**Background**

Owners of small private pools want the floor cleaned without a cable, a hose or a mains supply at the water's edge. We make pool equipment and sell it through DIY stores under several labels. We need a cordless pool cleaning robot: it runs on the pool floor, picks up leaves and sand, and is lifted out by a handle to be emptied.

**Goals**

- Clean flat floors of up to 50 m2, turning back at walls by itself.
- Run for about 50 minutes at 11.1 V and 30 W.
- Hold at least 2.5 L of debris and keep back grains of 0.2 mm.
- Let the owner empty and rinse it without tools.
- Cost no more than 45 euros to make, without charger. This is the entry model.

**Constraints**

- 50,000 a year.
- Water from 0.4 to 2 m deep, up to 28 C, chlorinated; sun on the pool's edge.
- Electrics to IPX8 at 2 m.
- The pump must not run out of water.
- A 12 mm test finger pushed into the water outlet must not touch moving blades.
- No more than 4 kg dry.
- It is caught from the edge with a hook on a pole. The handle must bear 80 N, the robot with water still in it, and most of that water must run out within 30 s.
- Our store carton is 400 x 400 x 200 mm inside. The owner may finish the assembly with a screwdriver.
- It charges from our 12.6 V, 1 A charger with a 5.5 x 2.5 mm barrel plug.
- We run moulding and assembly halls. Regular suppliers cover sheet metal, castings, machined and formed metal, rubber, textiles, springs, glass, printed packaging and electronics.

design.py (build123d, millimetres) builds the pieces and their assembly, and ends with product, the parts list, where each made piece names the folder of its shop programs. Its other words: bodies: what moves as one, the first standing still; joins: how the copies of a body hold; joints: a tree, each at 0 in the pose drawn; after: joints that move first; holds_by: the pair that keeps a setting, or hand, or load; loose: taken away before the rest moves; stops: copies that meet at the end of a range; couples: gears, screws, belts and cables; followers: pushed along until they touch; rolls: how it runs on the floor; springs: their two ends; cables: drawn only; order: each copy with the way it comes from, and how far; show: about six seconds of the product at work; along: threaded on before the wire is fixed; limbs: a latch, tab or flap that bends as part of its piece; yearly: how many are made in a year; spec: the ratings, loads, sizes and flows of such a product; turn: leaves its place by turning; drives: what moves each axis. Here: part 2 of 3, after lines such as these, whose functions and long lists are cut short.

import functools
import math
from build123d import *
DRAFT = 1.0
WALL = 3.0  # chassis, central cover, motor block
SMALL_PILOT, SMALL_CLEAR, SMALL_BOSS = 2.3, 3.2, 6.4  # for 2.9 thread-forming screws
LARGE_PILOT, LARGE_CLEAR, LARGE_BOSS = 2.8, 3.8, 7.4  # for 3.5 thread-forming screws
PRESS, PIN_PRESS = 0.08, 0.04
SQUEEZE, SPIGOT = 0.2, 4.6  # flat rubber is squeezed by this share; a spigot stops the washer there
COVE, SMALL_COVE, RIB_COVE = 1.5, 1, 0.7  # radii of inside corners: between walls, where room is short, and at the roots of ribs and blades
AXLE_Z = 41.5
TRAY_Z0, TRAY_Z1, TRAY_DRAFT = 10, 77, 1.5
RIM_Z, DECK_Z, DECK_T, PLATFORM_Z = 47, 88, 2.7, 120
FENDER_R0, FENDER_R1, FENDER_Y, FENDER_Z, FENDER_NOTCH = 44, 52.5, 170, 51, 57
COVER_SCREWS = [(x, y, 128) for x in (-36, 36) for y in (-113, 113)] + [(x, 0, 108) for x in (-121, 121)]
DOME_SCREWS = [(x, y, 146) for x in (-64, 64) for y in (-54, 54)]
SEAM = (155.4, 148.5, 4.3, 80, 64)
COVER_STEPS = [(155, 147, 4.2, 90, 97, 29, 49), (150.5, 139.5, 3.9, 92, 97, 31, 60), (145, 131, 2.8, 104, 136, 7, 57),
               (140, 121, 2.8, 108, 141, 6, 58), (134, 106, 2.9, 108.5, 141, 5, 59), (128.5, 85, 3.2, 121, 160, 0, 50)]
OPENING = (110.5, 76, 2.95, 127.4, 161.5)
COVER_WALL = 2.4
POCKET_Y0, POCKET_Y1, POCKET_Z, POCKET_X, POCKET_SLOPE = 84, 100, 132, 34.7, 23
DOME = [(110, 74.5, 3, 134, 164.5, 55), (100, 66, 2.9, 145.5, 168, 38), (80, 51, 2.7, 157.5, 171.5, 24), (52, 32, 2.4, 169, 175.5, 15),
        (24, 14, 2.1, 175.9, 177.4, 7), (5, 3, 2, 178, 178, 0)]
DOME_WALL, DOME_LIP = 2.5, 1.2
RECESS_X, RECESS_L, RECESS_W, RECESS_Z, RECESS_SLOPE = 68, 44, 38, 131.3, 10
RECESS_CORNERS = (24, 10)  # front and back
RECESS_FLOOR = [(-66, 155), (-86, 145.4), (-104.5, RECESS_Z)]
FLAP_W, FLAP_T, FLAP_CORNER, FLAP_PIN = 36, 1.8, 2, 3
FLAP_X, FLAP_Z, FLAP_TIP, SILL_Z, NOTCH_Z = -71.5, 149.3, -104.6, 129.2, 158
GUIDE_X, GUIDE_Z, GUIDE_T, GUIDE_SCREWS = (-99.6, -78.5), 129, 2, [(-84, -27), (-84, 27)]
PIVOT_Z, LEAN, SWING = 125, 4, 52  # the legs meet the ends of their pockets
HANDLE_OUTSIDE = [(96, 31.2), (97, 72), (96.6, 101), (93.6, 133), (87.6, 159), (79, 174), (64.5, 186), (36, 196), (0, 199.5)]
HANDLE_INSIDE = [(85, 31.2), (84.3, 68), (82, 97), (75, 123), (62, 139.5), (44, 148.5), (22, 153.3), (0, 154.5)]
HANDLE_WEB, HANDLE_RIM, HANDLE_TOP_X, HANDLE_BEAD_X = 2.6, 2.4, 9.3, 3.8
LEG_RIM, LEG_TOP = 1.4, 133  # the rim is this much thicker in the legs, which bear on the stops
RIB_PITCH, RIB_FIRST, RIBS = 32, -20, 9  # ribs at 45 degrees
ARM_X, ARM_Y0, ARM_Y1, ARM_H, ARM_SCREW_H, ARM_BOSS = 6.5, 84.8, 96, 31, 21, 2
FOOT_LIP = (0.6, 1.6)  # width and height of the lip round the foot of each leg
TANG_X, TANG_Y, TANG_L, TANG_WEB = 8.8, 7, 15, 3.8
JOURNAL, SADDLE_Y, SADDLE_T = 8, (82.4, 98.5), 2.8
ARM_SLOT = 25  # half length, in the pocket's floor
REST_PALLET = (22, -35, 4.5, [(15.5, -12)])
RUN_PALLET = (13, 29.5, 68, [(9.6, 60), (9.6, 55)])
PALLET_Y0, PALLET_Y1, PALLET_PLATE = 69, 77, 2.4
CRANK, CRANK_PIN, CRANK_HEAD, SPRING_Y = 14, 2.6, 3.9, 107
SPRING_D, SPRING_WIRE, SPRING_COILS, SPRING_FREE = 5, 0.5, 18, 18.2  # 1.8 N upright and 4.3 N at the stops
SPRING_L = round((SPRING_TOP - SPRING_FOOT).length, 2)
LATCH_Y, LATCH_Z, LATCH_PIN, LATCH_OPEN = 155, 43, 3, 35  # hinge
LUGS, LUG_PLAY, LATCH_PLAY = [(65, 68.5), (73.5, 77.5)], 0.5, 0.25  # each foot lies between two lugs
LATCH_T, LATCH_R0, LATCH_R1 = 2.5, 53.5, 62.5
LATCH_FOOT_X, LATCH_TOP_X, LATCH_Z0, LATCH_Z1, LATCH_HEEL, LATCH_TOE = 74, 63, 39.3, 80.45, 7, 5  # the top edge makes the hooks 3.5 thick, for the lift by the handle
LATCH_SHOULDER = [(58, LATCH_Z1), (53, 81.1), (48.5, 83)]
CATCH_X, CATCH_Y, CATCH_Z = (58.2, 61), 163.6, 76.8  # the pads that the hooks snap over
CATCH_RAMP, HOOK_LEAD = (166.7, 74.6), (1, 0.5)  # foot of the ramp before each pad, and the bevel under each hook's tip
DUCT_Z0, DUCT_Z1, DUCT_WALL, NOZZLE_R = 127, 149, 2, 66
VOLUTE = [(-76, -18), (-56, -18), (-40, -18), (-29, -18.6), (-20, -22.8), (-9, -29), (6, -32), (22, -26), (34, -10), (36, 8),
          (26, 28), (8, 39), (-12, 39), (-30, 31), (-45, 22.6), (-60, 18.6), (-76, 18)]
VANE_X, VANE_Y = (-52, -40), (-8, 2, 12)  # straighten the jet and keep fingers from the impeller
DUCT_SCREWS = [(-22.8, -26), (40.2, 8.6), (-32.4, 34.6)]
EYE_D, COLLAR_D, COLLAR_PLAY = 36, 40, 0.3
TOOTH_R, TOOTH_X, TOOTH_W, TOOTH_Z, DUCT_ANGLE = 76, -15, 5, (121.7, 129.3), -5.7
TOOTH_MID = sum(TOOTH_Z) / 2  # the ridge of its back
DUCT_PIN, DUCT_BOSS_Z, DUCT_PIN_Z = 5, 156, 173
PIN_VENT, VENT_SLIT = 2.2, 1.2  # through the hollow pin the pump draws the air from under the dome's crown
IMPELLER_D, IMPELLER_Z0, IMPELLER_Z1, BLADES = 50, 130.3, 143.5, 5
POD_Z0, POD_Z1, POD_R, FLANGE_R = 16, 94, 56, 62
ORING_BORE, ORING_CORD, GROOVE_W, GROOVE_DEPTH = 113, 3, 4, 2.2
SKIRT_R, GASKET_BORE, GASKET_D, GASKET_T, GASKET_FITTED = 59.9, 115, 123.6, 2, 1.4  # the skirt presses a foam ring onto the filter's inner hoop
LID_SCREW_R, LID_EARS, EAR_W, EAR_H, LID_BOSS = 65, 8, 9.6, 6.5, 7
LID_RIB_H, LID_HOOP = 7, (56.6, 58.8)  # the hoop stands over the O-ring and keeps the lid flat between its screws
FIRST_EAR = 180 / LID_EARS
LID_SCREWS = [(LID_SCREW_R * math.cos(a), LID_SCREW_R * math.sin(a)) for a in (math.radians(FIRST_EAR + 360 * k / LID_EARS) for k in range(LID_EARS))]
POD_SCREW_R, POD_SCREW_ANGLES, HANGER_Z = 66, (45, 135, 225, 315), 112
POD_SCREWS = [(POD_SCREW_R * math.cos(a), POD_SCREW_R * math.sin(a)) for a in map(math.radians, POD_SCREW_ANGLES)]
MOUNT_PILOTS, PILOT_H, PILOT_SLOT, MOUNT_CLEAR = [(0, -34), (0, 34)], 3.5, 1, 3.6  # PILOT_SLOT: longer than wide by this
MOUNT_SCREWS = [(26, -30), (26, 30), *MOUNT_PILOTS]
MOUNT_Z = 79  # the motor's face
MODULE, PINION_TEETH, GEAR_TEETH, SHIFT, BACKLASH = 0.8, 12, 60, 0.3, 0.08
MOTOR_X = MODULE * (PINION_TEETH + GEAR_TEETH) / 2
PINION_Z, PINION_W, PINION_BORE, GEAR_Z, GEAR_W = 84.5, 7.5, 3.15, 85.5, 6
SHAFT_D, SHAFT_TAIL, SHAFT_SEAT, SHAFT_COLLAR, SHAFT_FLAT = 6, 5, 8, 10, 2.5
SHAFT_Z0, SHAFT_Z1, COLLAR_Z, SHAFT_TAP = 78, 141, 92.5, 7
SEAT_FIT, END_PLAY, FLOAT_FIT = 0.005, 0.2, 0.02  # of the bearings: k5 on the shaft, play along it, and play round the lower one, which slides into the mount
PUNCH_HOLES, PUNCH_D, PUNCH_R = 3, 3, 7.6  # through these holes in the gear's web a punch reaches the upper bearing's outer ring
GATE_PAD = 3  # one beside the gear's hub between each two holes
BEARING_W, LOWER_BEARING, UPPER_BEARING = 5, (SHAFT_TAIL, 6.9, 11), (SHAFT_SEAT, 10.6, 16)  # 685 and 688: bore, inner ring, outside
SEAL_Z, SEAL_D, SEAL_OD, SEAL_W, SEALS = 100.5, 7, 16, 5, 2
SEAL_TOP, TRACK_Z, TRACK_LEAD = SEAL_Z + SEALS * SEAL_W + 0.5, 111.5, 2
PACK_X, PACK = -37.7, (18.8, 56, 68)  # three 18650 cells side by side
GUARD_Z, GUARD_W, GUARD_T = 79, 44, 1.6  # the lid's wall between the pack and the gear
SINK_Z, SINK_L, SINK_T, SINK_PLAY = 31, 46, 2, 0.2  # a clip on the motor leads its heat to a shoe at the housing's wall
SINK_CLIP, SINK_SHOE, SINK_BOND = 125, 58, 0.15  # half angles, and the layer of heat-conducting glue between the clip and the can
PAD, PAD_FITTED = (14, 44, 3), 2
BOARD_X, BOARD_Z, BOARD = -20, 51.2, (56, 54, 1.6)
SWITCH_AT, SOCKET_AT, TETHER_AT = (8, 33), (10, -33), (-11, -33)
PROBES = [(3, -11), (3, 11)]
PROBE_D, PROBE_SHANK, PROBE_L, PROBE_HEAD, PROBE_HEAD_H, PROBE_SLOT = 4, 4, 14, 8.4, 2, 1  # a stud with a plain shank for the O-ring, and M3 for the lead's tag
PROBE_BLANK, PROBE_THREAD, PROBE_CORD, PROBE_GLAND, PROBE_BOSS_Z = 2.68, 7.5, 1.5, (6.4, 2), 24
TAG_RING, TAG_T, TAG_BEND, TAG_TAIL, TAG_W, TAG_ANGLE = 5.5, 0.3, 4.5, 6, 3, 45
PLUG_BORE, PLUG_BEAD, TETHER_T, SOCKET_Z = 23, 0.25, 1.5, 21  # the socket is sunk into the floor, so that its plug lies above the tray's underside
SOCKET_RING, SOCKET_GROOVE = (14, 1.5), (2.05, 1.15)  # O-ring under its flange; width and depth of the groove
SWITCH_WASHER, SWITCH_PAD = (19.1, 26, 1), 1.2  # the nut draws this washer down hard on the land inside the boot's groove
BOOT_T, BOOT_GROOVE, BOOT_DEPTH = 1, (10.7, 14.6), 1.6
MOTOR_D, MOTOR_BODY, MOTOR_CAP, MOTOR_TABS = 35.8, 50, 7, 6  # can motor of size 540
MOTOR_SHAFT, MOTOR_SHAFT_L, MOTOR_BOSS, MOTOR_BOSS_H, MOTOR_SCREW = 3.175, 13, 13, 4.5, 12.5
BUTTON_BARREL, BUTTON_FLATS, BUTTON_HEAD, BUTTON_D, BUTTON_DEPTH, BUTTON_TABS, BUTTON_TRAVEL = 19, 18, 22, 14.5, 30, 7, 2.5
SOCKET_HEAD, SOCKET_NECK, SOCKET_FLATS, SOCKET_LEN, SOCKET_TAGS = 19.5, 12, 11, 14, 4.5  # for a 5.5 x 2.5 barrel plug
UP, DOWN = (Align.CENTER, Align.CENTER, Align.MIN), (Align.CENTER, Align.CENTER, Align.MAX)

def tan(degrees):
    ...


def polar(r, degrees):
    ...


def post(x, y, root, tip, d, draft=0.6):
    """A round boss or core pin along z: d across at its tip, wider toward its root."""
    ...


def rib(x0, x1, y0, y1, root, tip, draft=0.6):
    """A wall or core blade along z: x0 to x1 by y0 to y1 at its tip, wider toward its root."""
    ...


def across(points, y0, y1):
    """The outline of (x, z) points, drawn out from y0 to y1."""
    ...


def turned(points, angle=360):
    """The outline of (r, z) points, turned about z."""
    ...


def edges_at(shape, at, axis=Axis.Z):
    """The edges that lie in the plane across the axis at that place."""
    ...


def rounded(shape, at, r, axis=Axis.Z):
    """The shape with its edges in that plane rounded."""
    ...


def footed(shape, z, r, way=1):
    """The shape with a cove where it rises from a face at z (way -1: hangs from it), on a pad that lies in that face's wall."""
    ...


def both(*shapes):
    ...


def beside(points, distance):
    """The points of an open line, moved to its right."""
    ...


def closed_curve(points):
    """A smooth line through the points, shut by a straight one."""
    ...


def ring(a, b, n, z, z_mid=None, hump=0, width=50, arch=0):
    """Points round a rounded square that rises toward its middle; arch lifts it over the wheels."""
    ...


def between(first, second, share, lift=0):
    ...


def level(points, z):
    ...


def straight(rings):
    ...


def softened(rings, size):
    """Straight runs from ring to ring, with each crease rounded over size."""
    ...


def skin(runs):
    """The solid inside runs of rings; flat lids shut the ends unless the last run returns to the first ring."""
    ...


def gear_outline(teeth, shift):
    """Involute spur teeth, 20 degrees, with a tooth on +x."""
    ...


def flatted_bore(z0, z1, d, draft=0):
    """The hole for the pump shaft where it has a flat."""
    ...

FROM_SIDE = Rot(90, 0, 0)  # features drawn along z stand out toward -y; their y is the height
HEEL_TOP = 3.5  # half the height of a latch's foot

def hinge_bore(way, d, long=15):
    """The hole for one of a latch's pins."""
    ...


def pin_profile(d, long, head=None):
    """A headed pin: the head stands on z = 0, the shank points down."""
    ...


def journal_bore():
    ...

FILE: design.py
def latch_outline(inset, z, drop=0):
    """The latch's outer edge, moved in by inset, with its feet drawn down by drop."""
    half = [(LATCH_TOP_X - inset, LATCH_Z1), *LATCH_SHOULDER, *[Vector(*polar(LATCH_R1, a)) + Vector(0, AXLE_Z) for a in (45, 60, 75, 90)]]
    half = [tuple(p)[:2] for p in half]
    top = [(x, y, z) for x, y in beside(half + [(-x, y) for x, y in half[-2::-1]], -inset)]
    feet = [(way * (LATCH_FOOT_X - inset), LATCH_Z0 - drop, z) for way in (-1, 1)]
    return Wire([Edge.make_spline(top), *Wire.make_polygon([top[-1], *feet, top[0]], close=False).edges()])


LATCH_BACK = FENDER_Y - LATCH_T  # the plate's inner face


@functools.cache
def make_latch():
    """Lies flat: y is the height above the floor, z the distance from the robot's middle."""
    notch, flange = FENDER_NOTCH + 1, LATCH_BACK - 5
    with BuildPart() as latch:
        add(Solid.make_loft([latch_outline(*step) for step in ((0.1, flange), (0, LATCH_BACK), (0.05, FENDER_Y - 0.9), (0.95, FENDER_Y))], ruled=True))
        add(Solid.make_loft([latch_outline(1.9, flange - 0.1, 1), latch_outline(2, LATCH_BACK, 1)], ruled=True), mode=Mode.SUBTRACT)
        add(rib(-90, 90, 0, CATCH_Z + 0.1, flange - 1, LATCH_BACK - 2.4, 0), mode=Mode.SUBTRACT)  # the legs' flanges clear the rim
        with BuildSketch(Plane.XY.offset(LATCH_BACK)):
            with Locations((0, AXLE_Z)):
                Circle(LATCH_R0)
            with Locations((0, FENDER_Z - 1)):
                RectangleRounded(2 * notch, 30, 3, align=(Align.CENTER, Align.MAX))
        extrude(amount=LATCH_T, mode=Mode.SUBTRACT)
        under, tip, (long, high) = CATCH_Z + 0.15, LATCH_Y + 3.5, HOOK_LEAD
        bevel = Solid.extrude(Face(Wire.make_polygon([(-90, under + high, tip), (-90, under - high, tip), (-90, under - high, tip + 2 * long)])), (180, 0, 0))
        for way in (-1, 1):
            add(rib(way * 55.8, way * (LATCH_TOP_X - 0.5), under, LATCH_Z1 - 0.3, LATCH_BACK + 1, tip) - bevel)  # hook
            foot = rib(way * (LUGS[0][1] + LUG_PLAY), way * (LUGS[1][0] - LUG_PLAY), LATCH_Z - HEEL_TOP + 0.1, LATCH_Z + HEEL_TOP, LATCH_BACK + 1, LATCH_Y - LATCH_HEEL)
            add(foot - hinge_bore(way, LATCH_PIN + LATCH_PLAY))
            add(rib(way * (notch + 0.3), way * (LATCH_FOOT_X - 3), LATCH_Z0 + 0.2, LATCH_Z0 + 2.4, LATCH_BACK + 1, LATCH_Y + 7))
        y, z = LATCH_Z0 + LATCH_TOE - 0.3, FENDER_Y - LATCH_TOE + 0.05  # the feet turn under the rim
        add(rib(-90, 90, 0, y, z, FENDER_Y + 1, 0) - Solid.make_cylinder(LATCH_TOE, 200, Plane((-100, y, z), z_dir=(1, 0, 0))), mode=Mode.SUBTRACT)
    return latch.part


LATCH_PIN_L = LUGS[1][1] - LUGS[0][0]


def make_latch_pin():
    with BuildPart() as pin:
        add(turned(pin_profile(LATCH_PIN, LATCH_PIN_L)))
    return pin.part


# ================================================================ white cover
def cover_rings(depth):
    """The white cover's skin from the seam up to the opening, depth under its outer face."""
    a, b, n, z, arch = SEAM
    seam = ring(a - depth, b - 1.1 * depth, n, z, arch=arch)
    steps = [ring(a - depth, b - depth, n, z - depth, mid - depth, hump, width) for a, b, n, z, mid, hump, width in COVER_STEPS]
    return [seam, *steps, [p - Vector(0, 0, 1.15 * depth) for p in ring(*OPENING)]]


@functools.cache
def cover_body():
    """All that lies under the middle of the white cover's wall."""
    rings = cover_rings(COVER_WALL / 2)
    return skin(straight([level(rings[0], 60), *rings, ring(70, 40, 3, 140)]))


def pocket(grow):
    """The near pocket of the handle, grown by that much."""
    ends = []
    for z in (POCKET_Z - grow, 170):
        x, spread = POCKET_X + (z - POCKET_Z) * tan(POCKET_SLOPE) + 1.1 * grow, (z - POCKET_Z - 25) * tan(DRAFT) + grow
        ends.append(Wire.make_polygon([(-x, -POCKET_Y1 - spread, z), (x, -POCKET_Y1 - spread, z), (x, -POCKET_Y0 + spread + 0.2, z), (-x, -POCKET_Y0 + spread + 0.2, z)]))
    hollow = Solid.make_loft(ends, ruled=True)
    return hollow.fillet(SMALL_COVE, [edge for edge in hollow.edges() if edge.center().Z < 169])


@functools.cache
def make_cover():
    outside, inside = cover_rings(0), cover_rings(COVER_WALL)
    with BuildPart() as cover:
        add(skin(softened(outside, 1.4) + straight([outside[-1], inside[-1]]) + softened(inside[::-1], COVE) + straight([inside[0], outside[0]])))
        add([shape & cover_body() for shape in both(pocket(2.5)) + [post(x, y, z + 22, z, LARGE_BOSS) for x, y, z in COVER_SCREWS]])
        add(both(pocket(0)), mode=Mode.SUBTRACT)
        add(both(*[rib(-10, 10, -y - 1, -y + 0.6, POCKET_Z - 1, PIVOT_Z + 0.2) for y in SADDLE_Y]))  # upper halves of the supports' bearings
        add(both(journal_bore(), rib(-ARM_SLOT, ARM_SLOT, -ARM_Y1 - 0.5, -ARM_Y0 + 0.4, POCKET_Z - 3, POCKET_Z + SMALL_COVE, 0)), mode=Mode.SUBTRACT)
        add([post(x, y, z, z + 11.5, LARGE_PILOT - 0.2) for x, y, z in COVER_SCREWS], mode=Mode.SUBTRACT)
    return cover.part


# ================================================================ top cover and outlet flaps
def dome_rings(depth):
    """The top cover's skin from its edge on the white cover up to the crown."""
    shoulder, opening = cover_rings(0)[-2:]
    rings = [between(shoulder, opening, 0.79 + 0.19 * depth / DOME_WALL, 0.15)]
    for a, b, n, z, mid, slope in DOME:
        down, inward = polar(depth, slope)
        rings.append(ring(a - inward, b - inward, n, z - down, mid - down))
    return rings


@functools.cache
def dome_body():
    """All that lies under the middle of the top cover's wall."""
    rings = dome_rings(DOME_WALL / 2)
    return skin([[level(rings[0], 100), rings[0]], rings])


def recess(grow):
    """The hollow round the flap at -x, grown by that much."""
    floor = beside(RECESS_FLOOR, -grow)
    floor[-1] = (floor[-1][0] + 0.35 * grow, RECESS_Z - 0.8 * grow)
    back, top = [(-60, floor[0][1]), (-60, 180), (-125, 180), (-125, floor[-1][1])], [(x, -60, z) for x, z in floor]
    side = Wire([Edge.make_three_point_arc(*top), *Wire.make_polygon([top[0], *[(x, -60, z) for x, z in back], top[-1]], close=False).edges()])
    plans = []
    for z in (120, 181):
        back, front = -RECESS_X + grow + (z - RECESS_FLOOR[0][1]) * tan(3), -RECESS_X - RECESS_L - grow - (z - RECESS_Z) * tan(3)
        wide = RECESS_W + grow + (z - RECESS_Z) * tan(RECESS_SLOPE)
        plan = Face(Wire.make_polygon([(front, -wide, z), (back, -wide, z), (back, wide, z), (front, wide, z)]))
        for x, r in zip((front, back), RECESS_CORNERS):
            plan = plan.fillet_2d(r + grow, [v for v in plan.vertices() if abs(v.X - x) < 0.01])
        plans.append(plan.outer_wire())
    return Solid.extrude(Face(side), (0, 120, 0)) & Solid.make_loft(plans, ruled=True)


def flap_notch(grow=0):
    return rib(-RECESS_X - 0.6, -RECESS_X + 6, -FLAP_W / 2 - 0.4 - grow, FLAP_W / 2 + 0.4 + grow, 140, NOTCH_Z + grow, 0)


@functools.cache
def make_top_cover():
    outside, inside = dome_rings(0), dome_rings(DOME_WALL)
    lip, w = [p - Vector(p.X, p.Y).normalized() * 0.04 + Vector(0, 0, DOME_LIP) for p in outside[0]], FLAP_W / 2 + 0.4
    with BuildPart() as dome:
        add(skin([[*outside[:0:-1], lip], *straight([lip, outside[0], inside[0]]), inside]))
        add(both(recess(DOME_WALL) & dome_body()))
        add([post(x, y, z + 22, z, LARGE_BOSS) & dome_body() for x, y, z in DOME_SCREWS] + [post(0, 0, DOME[-1][3] - DOME_WALL / 2, DUCT_BOSS_Z, DUCT_PIN + 4.4)])
        add(both(rib(FLAP_TIP - 3.2, FLAP_TIP + 4.5, -w - 1.5, w + 1.5, SILL_Z + 5, SILL_Z - 1.6)))  # sill
        add(both(*[post(x, y, FLAP_Z - 2, GUIDE_Z, SMALL_BOSS) for x, y in GUIDE_SCREWS]))
        for way in (-1, 1):  # seats of the flap's pins
            add(both(rib(FLAP_X - 3.6, FLAP_X + 3.6, way * (w + 0.1), way * (w + 2.9), FLAP_Z + 4, FLAP_Z - 3)))
        add(both(recess(0), flap_notch()), mode=Mode.SUBTRACT)
        add(both(rib(FLAP_TIP + 2.5, -RECESS_X - 0.5, -w, w, 120, 160, 0), rib(FLAP_TIP - 1.5, FLAP_TIP + 3, -w, w, SILL_Z, 140, 0)), mode=Mode.SUBTRACT)
        seat = Solid.make_cylinder(FLAP_PIN / 2 + 0.15, 2 * w + 7, Plane((FLAP_X, -w - 3.5, FLAP_Z), z_dir=(0, 1, 0)))
        add(both(seat, rib(FLAP_X - FLAP_PIN / 2 - 0.16, FLAP_X + FLAP_PIN / 2 + 0.16, -w - 3.4, w + 3.4, FLAP_Z - 4, FLAP_Z, 1)), mode=Mode.SUBTRACT)
        add([post(x, y, z, z + 11.5, LARGE_PILOT - 0.2) for x, y, z in DOME_SCREWS], mode=Mode.SUBTRACT)
        add(both(*[post(x, y, GUIDE_Z, GUIDE_Z + 14, SMALL_PILOT - 0.2) for x, y in GUIDE_SCREWS]), mode=Mode.SUBTRACT)
        add(post(0, 0, DUCT_BOSS_Z, DUCT_PIN_Z + 2, DUCT_PIN + 0.05), mode=Mode.SUBTRACT)  # upper bearing of the duct
        add(rib(0, DUCT_PIN + 0.5, -VENT_SLIT / 2, VENT_SLIT / 2, DUCT_BOSS_Z, DUCT_PIN_Z + 1.5), mode=Mode.SUBTRACT)  # lets the air reach the hollow pin
    return dome.part


FLAP_LINE = [(x - FLAP_X, z - FLAP_Z) for x, z in ((-70.3, 153.3), RECESS_FLOOR[1], (FLAP_TIP, SILL_Z + 2))]  # outer face, from the hinge


def make_flap():
    """The hinge is the y axis."""
    top, knuckle = FLAP_LINE, 2.2
    sill = SILL_Z - FLAP_Z
    under = [(-knuckle, 0.5), beside(top, -FLAP_T)[1], (top[2][0] + 0.9, sill)]
    with BuildPart() as flap:
        with BuildSketch(Plane.XZ):
            with BuildLine():
                ThreePointArc(*top)
                Polyline(top[2], (top[2][0], sill), under[2])
                ThreePointArc(*under[::-1])
                Line(under[0], (-knuckle, 0))
                ThreePointArc((-knuckle, 0), (0, -knuckle), (knuckle, 0))
                Line((knuckle, 0), top[0])
            make_face()
        extrude(amount=FLAP_W / 2, both=True)
        with BuildSketch():
            with Locations((top[2][0] - 0.02, 0)):
                RectangleRounded(50, FLAP_W + 0.04, FLAP_CORNER, align=(Align.MIN, Align.CENTER))
        extrude(amount=25, both=True, mode=Mode.INTERSECT)
        add(rib(-1, 1, -FLAP_W / 2 + 3, FLAP_W / 2 - 3, -3, 1.2, 3), mode=Mode.SUBTRACT)  # cores the knuckle
        Cylinder(FLAP_PIN / 2, FLAP_W + 6.6, rotation=(90, 0, 0))
    return flap.part


GUIDE_HEEL = [(GUIDE_X[1], GUIDE_Z), (GUIDE_X[1] + 3, GUIDE_Z + 1.4)]  # the cheeks rise over the path of the duct's tooth


@functools.cache
def make_outlet_guide():
    """Leads the jet from the nozzle to the flap at -x; two tongues shut the seats of the flap's pins."""
    (x0, x1), inner, tongue, seat = GUIDE_X, FLAP_W / 2 + 1, FLAP_Z - FLAP_PIN / 2 - 0.2, FLAP_Z - 3.5
    cheek = [(x0, GUIDE_Z), *GUIDE_HEEL, (FLAP_X + 1.4, GUIDE_HEEL[1][1]), (FLAP_X + 1.2, tongue), (FLAP_X - 1.2, tongue), (FLAP_X - 1.3, seat), (FLAP_X - 6, seat),
             beside(RECESS_FLOOR, -DOME_WALL - 0.6)[1], (x0 + 0.1, GUIDE_Z + 2.5)]
    with BuildPart() as guide:
        with BuildSketch(Plane.XY.offset(GUIDE_Z)):
            with Locations(((x0 + x1) / 2, 0)):
                Rectangle(x1 - x0, 2 * inner + 4)
            with Locations((GUIDE_SCREWS[0][0], 0)):
                SlotCenterToCenter(GUIDE_SCREWS[1][1] - GUIDE_SCREWS[0][1], 9, rotation=90)
            with Locations(*GUIDE_SCREWS):
                Circle(SMALL_CLEAR / 2, mode=Mode.SUBTRACT)
        extrude(amount=-GUIDE_T)
        for way in (-1, 1):
            add(across(cheek, 0, way * 2 * inner) & rib(2 * x0, 0, way * inner, way * (inner + 1.6), GUIDE_Z - 1, FLAP_Z))
    return guide.part


# ================================================================ handle and supports
def arch(half, inset, x, drop=0):
    """One of the handle's outlines at x, moved in by inset, with its legs drawn down by drop."""
    points = half + [(-y, z) for y, z in half[-2::-1]]
    points = beside(points, -inset)
    foot = half[0][1] - drop
    return closed_curve([(x, points[0][0], foot), *[(x, y, z) for y, z in points[1:-1]], (x, points[-1][0], foot)])


def arch_band(half, inset, x0, x1, lean, drop=0):
    return Solid.make_loft([arch(half, inset, x0, drop), arch(half, inset + lean * (x1 - x0), x1, drop)], ruled=True)


ARM_Y = (ARM_Y0 + ARM_Y1) / 2


@functools.cache
def make_handle():
    """The pivot is the y axis."""
    foot, top, lean, web = HANDLE_OUTSIDE[0][1], HANDLE_OUTSIDE[-1][1], tan(2), HANDLE_WEB / 2
    with BuildPart() as handle:
        add(arch_band(HANDLE_OUTSIDE, 0, 0, 10, lean, 1))
        inner_rim = [(y - LEG_RIM * min(max((LEG_TOP - z) / 50, 0), 1), z) for y, z in HANDLE_OUTSIDE]
        panel = arch_band(inner_rim, HANDLE_RIM + 0.2, web, 11, -lean / 2, 2)
        bead = arch_band(HANDLE_INSIDE, -HANDLE_RIM, 1, HANDLE_BEAD_X, lean, 3)
        ribs = [rib(-200, 200, -0.7, 0.7, 1, HANDLE_BEAD_X - 0.2, 3).moved(Pos(0, 0, RIB_FIRST + k * RIB_PITCH) * Rot(-45, 0, 0) * Plane.YZ.location) for k in range(RIBS)]
        cuffs = [rib(way * (ARM_Y0 - 4), way * (ARM_Y1 + 4), foot - 5, foot + 3.4, 1, 12, 1).moved(Plane.YZ.location) for way in (-1, 1)]
        cheek = [(1, foot), (ARM_X + 1, foot), (ARM_X + 1, foot + 9), (HANDLE_BEAD_X - 0.1, foot + 14), (1, foot + 14)]
        cheeks = [across(cheek, way * (ARM_Y0 - 3), way * (ARM_Y0 + 2.9)) for way in (-1, 1)]
        add(rounded(panel.cut(bead, *ribs, *cuffs, *cheeks).solid(), web, RIB_COVE, Axis.X), mode=Mode.SUBTRACT)
        add(arch_band(HANDLE_INSIDE, 0, 0, 11, -lean, 4), mode=Mode.SUBTRACT)
        add(across([(-1, foot), (ARM_X, foot), (HANDLE_TOP_X, top + 1), (-1, top + 1)], -120, 120), mode=Mode.INTERSECT)
        for way in (-1, 1):
            add(rib(way * (ARM_Y0 + 0.3), way * (ARM_Y1 + FOOT_LIP[0]), foot + 0.1, foot + FOOT_LIP[1], 0, ARM_X + FOOT_LIP[0]).moved(Plane.YZ.location))
            tang = rib(way * ARM_Y - TANG_Y / 2 + 0.08, way * ARM_Y + TANG_Y / 2 - 0.08, foot - TANG_L + 0.5, foot + 1, 0, TANG_X / 2, DRAFT)
            add((tang - rib(way * ARM_Y - 1.55, way * ARM_Y + 1.55, ARM_SCREW_H + 3.2, foot - 0.1, TANG_X, TANG_WEB / 2, DRAFT)).moved(Plane.YZ.location))
        mirror(about=Plane.YZ)
        with Locations((0, -ARM_Y, ARM_SCREW_H), (0, ARM_Y, ARM_SCREW_H)):
            Cylinder(SMALL_PILOT / 2 + 0.05, 10, rotation=(0, 90, 0), mode=Mode.SUBTRACT)
    return handle.part


def pallet(r, a0, a1, back):
    """Its face is an arc about the pivot; its ends are cut back, so that the tooth drops clear, and a tooth that stands in their way is pushed on."""
    root = [Vector(*polar(radius, 180 - a), PALLET_Y1 + 0.5) for radius, a in [(r, a0), (r, (a0 + a1) / 2), (r, a1), *back]]
    inward = [(q - p).normalized().cross(Vector(0, 0, 1)) for p, q in zip(root, root[1:] + root[:1])]
    tip = level([p + (m + n) * (0.1 / (1 + m.dot(n))) for p, m, n in zip(root, inward[-1:] + inward, inward)], PALLET_Y0)
    return Solid.make_loft([Wire([Edge.make_three_point_arc(*end[:3]), *Wire.make_polygon([*end[2:], end[0]], close=False).edges()]) for end in (root, tip)], ruled=True)


@functools.cache
def make_support():
    """The near swing-plate support; the pivot is the y axis."""
    along = lambda shape: shape.moved(FROM_SIDE)
    sideways = lambda shape: shape.moved(Plane.YZ.location)
    crank_y = SADDLE_Y[1] + 2.6
    with BuildPart() as support:
        for way in (-1, 1):
            add(sideways(rib(-ARM_Y1 + 0.1, -ARM_Y0 - 0.1, 0, ARM_H - 0.1, 0, way * ARM_X, 0.8)))
            add(sideways(post(-ARM_Y, ARM_SCREW_H, 0, way * (ARM_X + ARM_BOSS), 8.2, DRAFT)))
            add(sideways(rib(-crank_y - 2.5, -crank_y, -CRANK - 2.5, 0, 0, way * 3, DRAFT)))
            add(sideways(rib(-ARM_Y - 3.2, -ARM_Y + 3.2, 5.5, ARM_H - TANG_L - 2.5, way * (ARM_X + 1), way * 1.5, DRAFT)), mode=Mode.SUBTRACT)
        add(along(post(0, 0, ARM_Y0 + 0.1, ARM_Y1 - 0.1, 12, 0)))
        add(along(post(0, 0, PALLET_Y1, crank_y + 2.5, JOURNAL, 0)))
        add(along(turned([(0, crank_y + 1), (CRANK_PIN / 2, crank_y + 1), (CRANK_PIN / 2, SPRING_Y + 3), (CRANK_HEAD / 2, SPRING_Y + 3.2), (CRANK_HEAD / 2, SPRING_Y + 4.7),
                          (0, SPRING_Y + 4.7)]).moved(Pos(0, -CRANK))))
        # Anchor: the duct's tooth lies on the rest pallet until the handle leans 13 degrees, then on the run pallet until it is back at 10
        reach, high = REST_PALLET[0] + 0.3, RUN_PALLET[0]
        plate = across([(0, -13.2), (3 - reach, -12.8), (-reach, -4), (-reach, 7), (-7, high - 0.4), (0, high)], -PALLET_Y1, -PALLET_Y1 - 5)
        add(plate & sideways(rib(-PALLET_Y1 - PALLET_PLATE + 0.2, 0, -30, 30, 0, -reach - 1)))
        add([along(pallet(*sizes)) for sizes in (REST_PALLET, RUN_PALLET)])
        add([along(post(0, 0, PALLET_Y1 - 1, crank_y, 4.2)), along(post(*polar(19.2, 193), PALLET_Y0 - 1, PALLET_Y1, 2.6))], mode=Mode.SUBTRACT)
        add(rib(-TANG_X / 2 - 0.05, TANG_X / 2 + 0.05, -ARM_Y - TANG_Y / 2 - 0.05, -ARM_Y + TANG_Y / 2 + 0.05, ARM_H + 1, ARM_H - TANG_L), mode=Mode.SUBTRACT)
        for root, tip, d in ((-10, -ARM_X + 0.4, 5.9), (-10, 10, SMALL_CLEAR)):
            add(sideways(post(-ARM_Y, ARM_SCREW_H, root, tip, d, 0)), mode=Mode.SUBTRACT)
    return support.part


def make_spring():
    with BuildPart() as spring:
        Cylinder(SPRING_D / 2, SPRING_L, align=UP)
        Cylinder(SPRING_D / 2 - SPRING_WIRE, SPRING_L, align=UP, mode=Mode.SUBTRACT)
    return spring.part


# ================================================================ jet duct and impeller
def volute(offset, z0, z1, lean, short=0):
    """The duct's inner outline, moved out by offset at z0 and by offset + lean at z1."""
    line = [(VOLUTE[0][0] + short, VOLUTE[0][1]), *VOLUTE[1:-1], (VOLUTE[-1][0] + short, VOLUTE[-1][1])]
    return Solid.make_loft([closed_curve([(x, y, z) for x, y in beside(line, d)]) for d, z in ((offset, z0), (offset + lean, z1))], ruled=True)


def arm_reach():
    """The round that the duct's arm stays within."""
    return post(0, 0, PLATFORM_Z, DUCT_Z1, 2 * NOZZLE_R + 1, DRAFT)

@functools.cache
def make_duct():
    floor, collar = DUCT_Z0 + DUCT_WALL, PLATFORM_Z - 1
    with BuildPart() as duct:
        add(volute(DUCT_WALL + 0.4, DUCT_Z0, DUCT_Z1, -0.3, 3))
        add(post(0, 0, DUCT_Z0 - 1, DUCT_Z1 + 1, 2 * NOZZLE_R, DRAFT), mode=Mode.INTERSECT)
        add([post(x, y, DUCT_Z0, DUCT_Z1, SMALL_BOSS) for x, y in DUCT_SCREWS])
        with BuildSketch(Plane.XY.offset(DUCT_Z0)):  # arm with the escapement's tooth
            Polygon((TOOTH_X - 5, -22), (TOOTH_X - 7, -NOZZLE_R + 3), (TOOTH_X + 1, -NOZZLE_R + 1), (TOOTH_X + 9, -28), align=None)
        extrude(amount=DUCT_WALL)
        add(rib(TOOTH_X - 0.8, TOOTH_X + 0.8, -NOZZLE_R + 9, -24, floor - 0.5, floor + 5, DRAFT))
        tooth = [(TOOTH_X, TOOTH_Z[0]), (TOOTH_X, TOOTH_Z[1]), (TOOTH_X - TOOTH_W, TOOTH_MID)]  # its back slopes steeply both ways, so that a pallet slides off it
        root = [(TOOTH_X, TOOTH_MID), (TOOTH_X, DUCT_Z0 + 0.3), (TOOTH_X - TOOTH_W - 0.03, DUCT_Z0 + 0.3), tooth[2]]  # fills the slope under the arm
        add(across(root, -NOZZLE_R + 8, -TOOTH_R) & arm_reach())
        add(across(tooth, -NOZZLE_R + 8, -TOOTH_R) & post(0, 0, PLATFORM_Z, DUCT_Z1, 2 * TOOTH_R, 0))
        add(rounded(volute(0, floor, DUCT_Z1 + 0.5, 0.3), floor, SMALL_COVE), mode=Mode.SUBTRACT)
        add([rib(*VANE_X, y - 0.75, y + 0.75, floor, DUCT_Z1 - 0.3) for y in VANE_Y])
        add(turned([(0, collar), (COLLAR_D / 2 - 0.5, collar), (COLLAR_D / 2 - 0.08, collar + 0.6), (COLLAR_D / 2, DUCT_Z0), (0, DUCT_Z0)]))
        fillet([edge for edge in edges_at(duct, DUCT_Z0) if edge.is_closed], RIB_COVE)
        add(post(0, 0, collar, floor + 1, EYE_D), mode=Mode.SUBTRACT)
        for x, y in DUCT_SCREWS:
            add([post(x, y, DUCT_Z1, DUCT_Z1 - 9, SMALL_PILOT - 0.1), post(x, y, DUCT_Z0, DUCT_Z1 - 11, 2.6)], mode=Mode.SUBTRACT)
    return duct.part


@functools.cache
def make_duct_cover():
    top = DUCT_Z1 + DUCT_WALL
    with BuildPart() as cover:
        add(volute(DUCT_WALL + 0.2, DUCT_Z1, top, -0.1, 3))
        add(post(0, 0, DUCT_Z1 - 1, top + 1, 2 * NOZZLE_R, DRAFT), mode=Mode.INTERSECT)
        add([post(x, y, DUCT_Z1, top, SMALL_BOSS + 0.4, 2) for x, y in DUCT_SCREWS])
        lip = volute(0.1, DUCT_Z1, DUCT_Z1 - 1.5, -0.1, 3) - volute(-1.3, DUCT_Z1, DUCT_Z1 - 1.5, 0.1)
        add(lip & rib(-45, 60, -60, 60, DUCT_Z1 - 2, top, 0))  # locates it in the duct
        pin, shoulder = DUCT_PIN / 2, DUCT_BOSS_Z - 0.5
        add(turned([(0, top), (pin + 2, top), (pin + 1.9, shoulder), (pin, shoulder), (pin - 0.17, DUCT_PIN_Z - 0.6), (pin - 0.5, DUCT_PIN_Z), (0, DUCT_PIN_Z)]))
        add([post(0, 0, DUCT_Z1, shoulder - 2, 4.4), post(0, 0, shoulder - 2.5, DUCT_PIN_Z, PIN_VENT)], mode=Mode.SUBTRACT)
        add([post(x, y, DUCT_Z1 - 2, top, SMALL_CLEAR, 0) for x, y in DUCT_SCREWS], mode=Mode.SUBTRACT)
    return cover.part


@functools.cache
def make_impeller():
    """Turns counter-clockwise, seen from above; the blades sweep back."""
    r, under = IMPELLER_D / 2, SHAFT_Z1
    ends = []
    for z, w, short in ((under + 0.5, 1.0, 0), (IMPELLER_Z0, 0.8, 1)):
        line = [polar(radius, angle) for radius, angle in ((11 + 0.2 * short, -short), (15, -30), (19.5, -62), (r - 1 - 0.1 * short, 0.6 * short - 94))]
        right, left = ([(x, y, z) for x, y in beside(line, way * w)] for way in (1, -1))
        ends.append(Wire([Edge.make_spline(right), Edge.make_line(right[-1], left[-1]), Edge.make_spline(left[::-1]), Edge.make_line(left[0], right[0])]))
    with BuildPart() as impeller:
        add(post(0, 0, under, IMPELLER_Z1, 2 * IMPELLER_D, 0))
        add(footed(post(0, 0, under, IMPELLER_Z0, 10.4, 2), under, COVE, -1))
        with PolarLocations(0, BLADES):
            add(footed(Solid.make_loft(ends, ruled=True), under, RIB_COVE, -1))
        add(post(0, 0, IMPELLER_Z0, IMPELLER_Z1, IMPELLER_D, 2), mode=Mode.INTERSECT)
        add(flatted_bore(IMPELLER_Z0, under, SHAFT_D + 0.02, 0.55), mode=Mode.SUBTRACT)
        add(post(0, 0, under, IMPELLER_Z1, SMALL_CLEAR, 0), mode=Mode.SUBTRACT)
    return impeller.part


# ================================================================ motor block
GROOVE_R = (ORING_BORE + ORING_CORD) / 2
FLANGE_Z, SKIRT_Z = POD_Z1 - 4.4, TRAY_Z1 + GASKET_FITTED
TETHER_SEAT = POD_Z0 - TETHER_T * (1 - SQUEEZE)
SWITCH_NUT_Z, SOCKET_NUT_Z = POD_Z0 + WALL + SWITCH_PAD, SOCKET_Z + WALL


def pod_radius(z):
    """Of the housing's outer face."""
    return POD_R + (z - POD_Z0) * tan(DRAFT)


def groove(r0, r1, face, floor):
    """A ring groove about z, a little wider at its mouth."""
    return turned([(r0, floor), (r1, floor), (r1 + 0.04, face), (r0 - 0.04, face)])


def ear(r, root, tip):
    """Stands out from the flange along +x, round a screw at radius r."""
    return post(r, 0, root, tip, EAR_W, DRAFT) + rib(FLANGE_R - 2, r, -EAR_W / 2, EAR_W / 2, root, tip, DRAFT)


@functools.cache
def make_housing():
    floor, out = POD_Z0 + WALL, pod_radius
    pack_x, pack_y = PACK_X + PACK[0] / 2 + 0.3, PACK[1] / 2 + 0.3
    with BuildPart() as housing:
        with BuildSketch(Plane.XZ) as wall:
            skirt = [(SKIRT_R - 0.2, FLANGE_Z), (SKIRT_R, SKIRT_Z), (FLANGE_R - 0.3, SKIRT_Z)]
            Polygon((0, POD_Z0), (POD_R, POD_Z0), (out(FLANGE_Z), FLANGE_Z), *skirt, (FLANGE_R, POD_Z1), (out(POD_Z1) - WALL + 0.5, POD_Z1),
                    (out(POD_Z1) - WALL, POD_Z1 - 0.6), (out(floor) - WALL, floor), (0, floor), align=None)
            fillet([v for v in wall.vertices() if abs(v.X - POD_R) < 0.01], 2.5)
            fillet([v for v in wall.vertices() if abs(v.Y - floor) < 0.01 and v.X > 1], COVE)
            fillet([v for v in wall.vertices() if abs(v.Y - FLANGE_Z) < 0.01], SMALL_COVE)
        revolve(axis=Axis.Z)
        # The lid's screws go in from below, so that the housing comes off in place; gussets tie the ears to the skirt
        gusset = across([(SKIRT_R + 0.3, SKIRT_Z + 0.5), (SKIRT_R + 1, SKIRT_Z + 0.5), (LID_SCREW_R, FLANGE_Z + 0.5), (SKIRT_R + 0.3, FLANGE_Z + 0.5)], -EAR_W, EAR_W)
        with PolarLocations(0, LID_EARS, start_angle=FIRST_EAR):
            add(ear(LID_SCREW_R, POD_Z1, FLANGE_Z) + post(LID_SCREW_R, 0, POD_Z1, POD_Z1 - EAR_H, SMALL_BOSS + 0.6))
            for way in (-1, 1):
                add(gusset & rib(0, 2 * FLANGE_R, way * SMALL_BOSS / 2, way * (EAR_W / 2 - 0.2), POD_Z1, TRAY_Z1))
        add([post(x, y, POD_Z1, POD_Z1 - EAR_H, SMALL_CLEAR) for x, y in LID_SCREWS], mode=Mode.SUBTRACT)
        add(groove(GROOVE_R - GROOVE_W / 2, GROOVE_R + GROOVE_W / 2, POD_Z1, POD_Z1 - GROOVE_DEPTH), mode=Mode.SUBTRACT)
        # Cradle of the battery, slotted posts for the board's edges, and a ledge under the heat sink
        add(rib(pack_x + 0.3, pack_x + 1.6, -pack_y - 1.6, pack_y + 1.6, floor, floor + 34))
        add(rib(-POD_R + 1.6, PACK_X - PACK[0] / 2 - 0.6, -0.7, 0.7, floor, floor + 40))
        for way in (-1, 1):
            add(rib(PACK_X - 3, pack_x + 1, way * (pack_y + 0.3), way * (BOARD[0] / 2 + 2), floor, floor + 26))
            add(rib(pack_x + 0.5, BOARD_X + BOARD[2] + 1.7, way * (BOARD[0] / 2 - 0.8), way * (BOARD[0] / 2 + 2), floor, floor + 26))
            add(rib(BOARD_X - 1.7, BOARD_X + BOARD[2] + 1.7, way * (BOARD[0] / 2 - 1.5), way * (BOARD[0] / 2 + 1), floor, floor + 26))
        add(rib(BOARD_X - 0.05, BOARD_X + BOARD[2] + 0.05, -BOARD[0] / 2 - 0.1, BOARD[0] / 2 + 0.1, floor + 27, BOARD_Z - BOARD[1] / 2), mode=Mode.SUBTRACT)
        add([rib(BOARD_X + 2, POD_R - 1.6, -0.9, 0.9, floor, floor + 3.5), rib(POD_R - 8, POD_R - 1.6, -0.9, 0.9, floor, SINK_Z - 0.2)])
        # Pocket of the socket with its O-ring's groove, and the boss for the plug's tether
        add([post(*SOCKET_AT, floor, SOCKET_NUT_Z, PLUG_BORE + 4.8), post(*TETHER_AT, POD_Z0, TETHER_SEAT, SPIGOT), post(*TETHER_AT, floor, floor + 7, SMALL_BOSS)])
        bore, ring_r = PLUG_BORE / 2, SOCKET_RING[0] / 2
        mouth = turned([(0, POD_Z0), (bore + 0.5, POD_Z0), (bore + 0.04, POD_Z0 + 0.6), (bore, SOCKET_Z), (0, SOCKET_Z)])
        add([shape.moved(Pos(*SOCKET_AT)) for shape in (mouth, groove(ring_r, ring_r + SOCKET_GROOVE[0], SOCKET_Z, SOCKET_Z + SOCKET_GROOVE[1]))], mode=Mode.SUBTRACT)
        add(post(*TETHER_AT, TETHER_SEAT, floor + 5.4, SMALL_PILOT - 0.1), mode=Mode.SUBTRACT)
        # Seat of the switch with its boot's groove; flats keep the switch and the socket from turning
        add(post(*SWITCH_AT, floor, SWITCH_NUT_Z, 2 * BOOT_GROOVE[1] + 3, 5))
        add(groove(*BOOT_GROOVE, POD_Z0, POD_Z0 + BOOT_DEPTH).moved(Pos(*SWITCH_AT)), mode=Mode.SUBTRACT)
        for at, d, flats, top in ((SOCKET_AT, SOCKET_NECK, SOCKET_FLATS, SOCKET_NUT_Z), (SWITCH_AT, BUTTON_BARREL, BUTTON_FLATS, SWITCH_NUT_Z)):
            add((post(0, 0, POD_Z0, top, d + 0.2, 0) & rib(-d, d, -flats / 2 - 0.1, flats / 2 + 0.1, POD_Z0, top, 0)).moved(Pos(*at)), mode=Mode.SUBTRACT)
        # Bosses of the water probes; each gland has a lead-in for its O-ring
        gland, deep, shank = PROBE_GLAND[0] / 2, POD_Z0 + PROBE_GLAND[1], PROBE_D / 2 + 0.08
        hole = turned([(0, POD_Z0), (gland + 0.3, POD_Z0), (gland, POD_Z0 + 0.5), (gland, deep), (shank, deep), (shank, POD_Z0 + PROBE_SHANK + 0.3),
                       (SMALL_CLEAR / 2, POD_Z0 + PROBE_SHANK + 1.3), (SMALL_CLEAR / 2, PROBE_BOSS_Z), (0, PROBE_BOSS_Z)])
        for x, y in PROBES:
            add(post(x, y, floor, PROBE_BOSS_Z, 9))
            add(hole.moved(Pos(x, y)), mode=Mode.SUBTRACT)
    return housing.part


def make_filter_gasket():
    with BuildPart() as gasket:
        with BuildSketch():
            Circle(GASKET_D / 2)
            Circle(GASKET_BORE / 2, mode=Mode.SUBTRACT)
        extrude(amount=GASKET_T)
    return gasket.part


@functools.cache
def make_lid():
    top, boss, spigot = POD_Z1 + WALL, SEAL_TOP, pod_radius(POD_Z1) - WALL - 0.45
    seat, seal, shoulder = (UPPER_BEARING[2] - PRESS) / 2, (SEAL_OD - PRESS) / 2, UPPER_BEARING[2] / 2 - 1.2
    (r0, r1), ribs, guard = LID_HOOP, POD_Z1 + WALL + LID_RIB_H, PACK_X + PACK[0] / 2 + 0.4
    with BuildPart() as lid:
        add(post(0, 0, POD_Z1, top, 2 * FLANGE_R, 2))
        add([ear(POD_SCREW_R, POD_Z1, top).moved(Rot(0, 0, angle)) for angle in POD_SCREW_ANGLES])
        add(turned([(spigot - 2.2, POD_Z1), (spigot - 2.1, POD_Z1 - 7), (spigot - 0.7, POD_Z1 - 7), (spigot - 0.15, POD_Z1 - 6.2), (spigot, POD_Z1)]))  # centres and stiffens it
        add([post(0, 0, top, boss, SEAL_OD + 4.6, DRAFT), turned([(r0 - 0.12, top), (r1 + 0.12, top), (r1, ribs), (r0, ribs)])])
        with PolarLocations(0, LID_EARS, start_angle=FIRST_EAR):
            add(ear(LID_SCREW_R, POD_Z1, top) + post(LID_SCREW_R, 0, top, POD_Z1 + LID_BOSS, SMALL_BOSS + 0.6))
            add(rib(seal + 1, LID_SCREW_R - 2.5, -0.8, 0.8, top, ribs, DRAFT))  # stiffens the lid and straightens the inflow
        add([post(x, y, POD_Z1, MOUNT_Z + WALL, SMALL_BOSS) for x, y in MOUNT_SCREWS])
        add([rib(PACK_X - 6, guard + 0.5, y - 0.8, y + 0.8, POD_Z1, POD_Z0 + WALL + PACK[2] + PAD_FITTED) for y in (-18, 18)])  # press on the battery's pad
        lead_in = across([(guard - 1, GUARD_Z), (guard + 0.9, GUARD_Z), (guard - 1, GUARD_Z + 5)], -GUARD_W, GUARD_W)
        add(rib(guard, guard + GUARD_T, -GUARD_W / 2, GUARD_W / 2, POD_Z1, GUARD_Z) - lead_in)
        add(turned([(0, POD_Z1), (seat + 0.3, POD_Z1), (seat, POD_Z1 + 0.4), (seat, POD_Z1 + BEARING_W), (shoulder + 0.1, POD_Z1 + BEARING_W), (shoulder, SEAL_Z),
                    (seal - 0.1, SEAL_Z), (seal, boss - 0.5), (seal + 0.3, boss), (0, boss)]), mode=Mode.SUBTRACT)
        add([post(x, y, MOUNT_Z + WALL, POD_Z1 - 0.5, SMALL_PILOT - 0.2) for x, y in MOUNT_SCREWS], mode=Mode.SUBTRACT)
        add([post(x, y, POD_Z1, POD_Z1 + LID_BOSS, SMALL_PILOT - 0.1) for x, y in LID_SCREWS] + [post(x, y, POD_Z1, top, LARGE_CLEAR, 0) for x, y in POD_SCREWS], mode=Mode.SUBTRACT)
    return lid.part


@functools.cache
def make_motor_mount():
    top, seat, cup = MOUNT_Z + WALL, (LOWER_BEARING[2] + FLOAT_FIT) / 2, (SMALL_BOSS - PIN_PRESS) / 2
    rim = [(cup, top), (cup + 1.9, top), (cup + 1.8, top + PILOT_H), (cup + 0.5, top + PILOT_H), (cup + (PILOT_H - 0.7) * tan(0.6), top + PILOT_H - 0.7)]
    with BuildPart() as mount:
        with BuildSketch(Plane.XY.offset(MOUNT_Z)) as plate:
            half = [(BOARD_X - 1.5, 14), (-6, 41), (29, 35), (MOTOR_X + 18, 12)]
            Polygon(*[(x, -y) for x, y in half], *half[::-1], align=None)
            fillet(plate.vertices(), 4)
        extrude(amount=WALL, taper=2)
        add([post(0, 0, MOUNT_Z, SHAFT_Z0 - 2, 2 * seat + 4.6, DRAFT), post(0, 0, top, SHAFT_Z0 + BEARING_W, 2 * seat + 4.6, DRAFT)])
        add(turned([(0, SHAFT_Z0 - 2), (4.5, SHAFT_Z0 - 2), (4.5, SHAFT_Z0 - END_PLAY), (seat, SHAFT_Z0 - END_PLAY), (seat, SHAFT_Z0 + BEARING_W - 0.4),
                    (seat + 0.3, SHAFT_Z0 + BEARING_W), (0, SHAFT_Z0 + BEARING_W)]), mode=Mode.SUBTRACT)
        with Locations(MOUNT_PILOTS[0]):
            add(turned(rim))
        with Locations(MOUNT_PILOTS[1]):
            add(both(turned(rim, 180).moved(Pos(0, PILOT_SLOT / 2)), across(rim, -PILOT_SLOT / 2, PILOT_SLOT / 2)))
        with BuildSketch(Plane.XY.offset(MOUNT_Z)):
            with Locations((MOTOR_X, 0)):
                Circle(MOTOR_BOSS / 2 + 0.05)  # centres the 540 motor's boss
            with Locations((MOTOR_X, -MOTOR_SCREW), (MOTOR_X, MOTOR_SCREW)):
                Circle(SMALL_CLEAR / 2)
            with Locations(*MOUNT_SCREWS):
                Circle(MOUNT_CLEAR / 2)
        extrude(amount=WALL, mode=Mode.SUBTRACT)
    return mount.part


@functools.cache
def sink_section():
    """A clip round the motor's can, a stem, and a shoe that follows the housing's wall."""
    clip, shoe = (MOTOR_D + SINK_T) / 2 + SINK_BOND, pod_radius(SINK_Z) - WALL - SINK_PLAY - SINK_T / 2
    with BuildSketch() as section:
        for x, r, half in ((MOTOR_X, clip, SINK_CLIP), (0, shoe, SINK_SHOE)):
            SlotArc(Edge.make_three_point_arc(*[Vector(x, 0) + Vector(*polar(r, a)) for a in (-half, 0, half)]), SINK_T)
        with Locations(((MOTOR_X + clip + shoe) / 2, 0)):
            Rectangle(shoe - clip - MOTOR_X, 2 * SINK_T)
        fillet([v for v in section.vertices() if abs(abs(v.Y) - SINK_T) < 0.01], 1)
    return section.sketch


def make_heat_sink():
    with BuildPart() as sink:
        extrude(sink_section(), amount=SINK_L, dir=(0, 0, 1))
    return sink.part


def make_pinion():
    with BuildPart() as pinion:
        extrude(gear_outline(PINION_TEETH, SHIFT), amount=PINION_W, dir=(0, 0, 1))
        Cylinder(PINION_BORE / 2, PINION_W, align=UP, mode=Mode.SUBTRACT)
    return pinion.part


GEAR_WEB, GATE_R = (2, 4.4), SHAFT_COLLAR / 2 + GATE_PAD / 2 + 0.1  # the gates lie clear of the shaft's collar


@functools.cache
def make_gear():
    rim, hub = MODULE * GEAR_TEETH / 2 - 3.6, 5.4
    with BuildPart() as gear:
        extrude(gear_outline(GEAR_TEETH, -SHIFT), amount=GEAR_W, dir=(0, 0, 1))
        for face, web in zip((0, GEAR_W), GEAR_WEB):
            add(turned([(hub, face), (rim, face), (rim - 0.2, web), (hub + 0.2, web)]), mode=Mode.SUBTRACT)
        add([post(0, 0, GEAR_W, COLLAR_Z - GEAR_Z, 2 * hub - 0.2, 5), post(0, 0, 0, -1.5, 2 * hub - 0.3, 5)])
        add(post(0, 0, 0, SHAFT_Z0 + BEARING_W + 0.1 - GEAR_Z, 8.4, 5))  # traps it between the collar and the lower bearing
        with PolarLocations(0, PUNCH_HOLES):
            add(post(GATE_R, 0, GEAR_WEB[1] - 0.5, COLLAR_Z - GEAR_Z, GATE_PAD, 5))
        with PolarLocations(0, PUNCH_HOLES, start_angle=180 / PUNCH_HOLES):
            add(post(PUNCH_R, 0, GEAR_WEB[0], GEAR_WEB[1], PUNCH_D, 0), mode=Mode.SUBTRACT)
        add(flatted_bore(-3, GEAR_W + 2, SHAFT_D - PRESS), mode=Mode.SUBTRACT)
    return gear.part


SHAFT_FLATS = [(SHAFT_Z0 + BEARING_W, COLLAR_Z), (IMPELLER_Z0 - 0.5, SHAFT_Z1)]


def make_pump_shaft():
    r, seat, tail, step = SHAFT_D / 2, (SHAFT_SEAT + SEAT_FIT) / 2, (SHAFT_TAIL + SEAT_FIT) / 2, SHAFT_Z0 + BEARING_W
    with BuildPart() as shaft:
        with BuildSketch(Plane.XZ):
            Polygon((0, SHAFT_Z0), (tail - 0.3, SHAFT_Z0), (tail, SHAFT_Z0 + 0.3), (tail, step), (r, step), (r, COLLAR_Z), (SHAFT_COLLAR / 2, COLLAR_Z),
                    (SHAFT_COLLAR / 2, POD_Z1), (seat, POD_Z1), (seat, POD_Z1 + BEARING_W), (SEAL_D / 2, SEAL_Z), (SEAL_D / 2, TRACK_Z), (r, TRACK_Z + TRACK_LEAD),
                    (r, SHAFT_Z1 - 1.5), (r - 0.6, SHAFT_Z1), (0, SHAFT_Z1), align=None)
        revolve(axis=Axis.Z)
        add([rib(SHAFT_FLAT, 5, -5, 5, z0, z1, 0) for z0, z1 in SHAFT_FLATS], mode=Mode.SUBTRACT)
        add(turned([(0, SHAFT_Z1), (1.5, SHAFT_Z1), (1.5, SHAFT_Z1 - SHAFT_TAP), (1.25, SHAFT_Z1 - SHAFT_TAP), (1.25, SHAFT_Z1 - SHAFT_TAP - 2),
                    (0, SHAFT_Z1 - SHAFT_TAP - 2.75)]), mode=Mode.SUBTRACT)  # M3
    return shaft.part


def make_probe():
    """z = 0 lies on the housing; the O-ring slips over the thread and up the cone."""
    r, head, cone = PROBE_D / 2, PROBE_HEAD / 2, -PROBE_SHANK - 1.2
    with BuildPart() as probe:
        add(turned([(0, -PROBE_L), (1.15, -PROBE_L), (1.5, 0.35 - PROBE_L), (1.5, -PROBE_THREAD), (PROBE_BLANK / 2, -PROBE_THREAD), (PROBE_BLANK / 2, cone), (r, -PROBE_SHANK), (r, 0),
                    (head, 0), (head, PROBE_HEAD_H - 0.4), (head - 0.4, PROBE_HEAD_H), (0, PROBE_HEAD_H)]))
        with Locations((0, 0, PROBE_HEAD_H)):
            Box(PROBE_HEAD, PROBE_SLOT, PROBE_SLOT, align=DOWN, mode=Mode.SUBTRACT)
    return probe.part


def make_boot():
    """Wraps the switch's head and washer, which squeezes its foot in the groove; z = 0 lies on the housing."""
    r, foot, crown = SWITCH_WASHER[1] / 2, BOOT_DEPTH / (1 - SQUEEZE) - BOOT_DEPTH, SWITCH_WASHER[2] + 2.5
    bore, flat, out = BOOT_GROOVE[0] + 0.3, BUTTON_HEAD / 2 - 0.8, r + 1.2
    with BuildPart() as boot:
        with BuildSketch(Plane.XZ):
            Polygon((bore, -BOOT_DEPTH), (out, -BOOT_DEPTH), (out, SWITCH_WASHER[2] + 0.6), (flat + 0.5, crown + BOOT_T), (0, crown + BOOT_T), (0, crown), (flat, crown),
                    (r, SWITCH_WASHER[2] + 0.1), (r, foot), (bore, foot), align=None)
        revolve(axis=Axis.Z)
    return boot.part


def make_plug():
    """One bead on its free skirt seals in the socket's pocket; z = 0 lies on the housing."""
    tether, r, inner, deep = TETHER_AT[0] - SOCKET_AT[0], PLUG_BORE / 2, SOCKET_HEAD / 2 + 0.25, SOCKET_Z - POD_Z0 - 0.8
    tab = r + 6
    with BuildPart() as plug:
        with BuildSketch():
            Circle(r + 1.5)
            with Locations(((tether + tab) / 2, 0)):
                SlotCenterToCenter(tab - tether, 9)  # tether and pull tab
            with Locations((tether, 0)):
                Circle(SPIGOT / 2 + 0.1, mode=Mode.SUBTRACT)
        extrude(amount=-TETHER_T)
        add(rib(tab, tab + 1.6, -3.5, 3.5, -TETHER_T, -TETHER_T - 3.5, 2))  # grip
        add(turned([(inner, 0), (r - 0.15, 0), (r - 0.15, 1.2), (r + PLUG_BEAD, 1.6), (r + PLUG_BEAD, 2), (r - 0.15, 2.8), (r - 0.4, deep), (inner + 0.1, deep)]))
    return plug.part


def make_battery_pad():
    with BuildPart() as pad:
        with BuildSketch():
            RectangleRounded(*PAD[:2], 3)
        extrude(amount=PAD[2])
    return pad.part


def make_board():
    with BuildPart() as board:
        Box(*BOARD, align=UP)
    return board.part


# ================================================================ bought parts
def make_motor():
    with BuildPart() as motor:
        Cylinder(MOTOR_D / 2, MOTOR_BODY - MOTOR_CAP, align=DOWN)
        fillet(motor.faces().sort_by(Axis.Z)[-1].edges(), 0.9)
        Cylinder(MOTOR_D / 2 - 0.5, MOTOR_BODY, align=DOWN)
        Cylinder(MOTOR_BOSS / 2, MOTOR_BOSS_H, align=UP)
        Cylinder(MOTOR_SHAFT / 2 + 0.02, 2 * MOTOR_BOSS_H + 2, mode=Mode.SUBTRACT)
        with Locations((0, 0, -MOTOR_BODY)):
            Cylinder(MOTOR_BOSS / 2, MOTOR_TABS / 2, align=DOWN)
            with GridLocations(MOTOR_D * 0.66, 0, 2, 1):
                Box(0.4, 3.6, MOTOR_TABS, align=DOWN)
        with GridLocations(2 * MOTOR_SCREW, 0, 2, 1):
            Cylinder(1.5, 6, mode=Mode.SUBTRACT)
        with Locations((0, MOTOR_D / 2, -12), (0, -MOTOR_D / 2, -12)):
            Box(12.5, 4, 12, mode=Mode.SUBTRACT)
    return motor.part


def make_motor_shaft():
    with BuildPart() as shaft:
        with Locations((0, 0, MOTOR_SHAFT_L)):
            Cylinder(MOTOR_SHAFT / 2, MOTOR_SHAFT_L + MOTOR_BOSS_H + 0.9, align=DOWN)
        chamfer(shaft.edges().group_by(Axis.Z)[-1], 0.2)
    return shaft.part


def make_pack():
    with BuildPart() as pack:
        with BuildSketch():
            RectangleRounded(PACK[0], PACK[1], 9)
        extrude(amount=PACK[2])
    return pack.part


def make_seal():
    r, h, w = SEAL_D / 2, (SEAL_OD - SEAL_D) / 2, SEAL_W
    case = [(0.93, 0), (1, 0.1), (1, 0.9), (0.93, 1), (0.76, 1), (0.72, 0.95), (0.72, 0.28)]
    lip = [(0.3, 0.28), (0.25, 0.42), (0.3, 0.56), (0.3, 0.76), (0.36, 0.8), (0.36, 0.88), (0.3, 0.95), (0.23, 0.95), (0, 0.72), (0.205, 0.28), (0.22, 0)]
    with BuildPart() as seal:
        with BuildSketch(Plane.XZ):
            Polygon(*[(r + a * h, b * w) for a, b in case], *[(r + a * w, b * w) for a, b in lip], align=None)
            with Locations((r + 0.34 * w, 0.66 * w)):
                Circle(0.07 * w)
        revolve(axis=Axis.Z)
    return seal.part


def make_ring(bore, outside, high):
    """A washer, or one ring of a bearing."""
    with BuildPart() as part:
        Cylinder(outside / 2, high, align=UP)
        Cylinder(bore / 2, high, align=UP, mode=Mode.SUBTRACT)
    return part.part


def make_outer_ring(bearing):
    _, inner, outside = bearing
    r0, r1, r2 = inner / 2 + 0.05, outside / 2 - 0.8, outside / 2
    with BuildPart() as part:
        add(turned([(r1, 0), (r2, 0), (r2, BEARING_W), (r1, BEARING_W), (r1, BEARING_W - 0.3), (r0, BEARING_W - 0.3), (r0, 0.3), (r1, 0.3)]))
    return part.part


def make_oring(bore, cord):
    with BuildPart() as oring:
        Torus((bore + cord) / 2, cord / 2)
    return oring.part


@functools.cache
def make_tapping_screw(d, long):
    head, high = 0.95 * d, 0.83 * d
    with BuildPart() as screw:
        add(turned([(0, -long), (0.1 * d, -long), (d / 2, 0.8 * d - long), (d / 2, 0), (head, 0), (head, 0.55 * high), (0.65 * head, high), (0, high)]))
        with Locations((0, 0, high)), PolarLocations(0, 2, angular_range=180):
            Box(d, 0.22 * d, 0.5 * high, align=DOWN, mode=Mode.SUBTRACT)
    return screw.part


@functools.cache
def make_m3_screw(long):
    with BuildPart() as screw:
        add(turned([(0, -long), (1.15, -long), (1.5, 0.35 - long), (1.5, 0), (2.8, 0), (2.8, 1.1), (1.6, 2.4), (0, 2.4)]))
        with Locations((0, 0, 2.4)), PolarLocations(0, 2, angular_range=180):
            Box(3, 0.7, 1.2, align=DOWN, mode=Mode.SUBTRACT)
    return screw.part


def make_lock_nut(d, flats, body, high):
    with BuildPart() as nut:
        with BuildSketch():
            RegularPolygon(flats / 2, 6, major_radius=False)
        extrude(amount=body)
        add(post(0, 0, body, high, 0.8 * flats, 20))
        Cylinder(d / 2, high, align=UP, mode=Mode.SUBTRACT)
    return nut.part


def make_solder_tag():
    with BuildPart() as tag:
        Cylinder(TAG_RING / 2, TAG_T, align=UP)
        Box(TAG_BEND, TAG_W, TAG_T, align=(Align.MIN, Align.CENTER, Align.MIN))
        with Locations(Pos(TAG_BEND, 0, 0) * Rot(0, -TAG_ANGLE, 0)):
            Box(TAG_TAIL, TAG_W, TAG_T, align=(Align.MIN, Align.CENTER, Align.MIN))
            with Locations((TAG_TAIL, 0, 0)):
                Cylinder(TAG_W / 2, TAG_T, align=UP)
                Cylinder(0.7, TAG_T, align=UP, mode=Mode.SUBTRACT)
        Cylinder(SMALL_CLEAR / 2, TAG_T, align=UP, mode=Mode.SUBTRACT)
    return tag.part
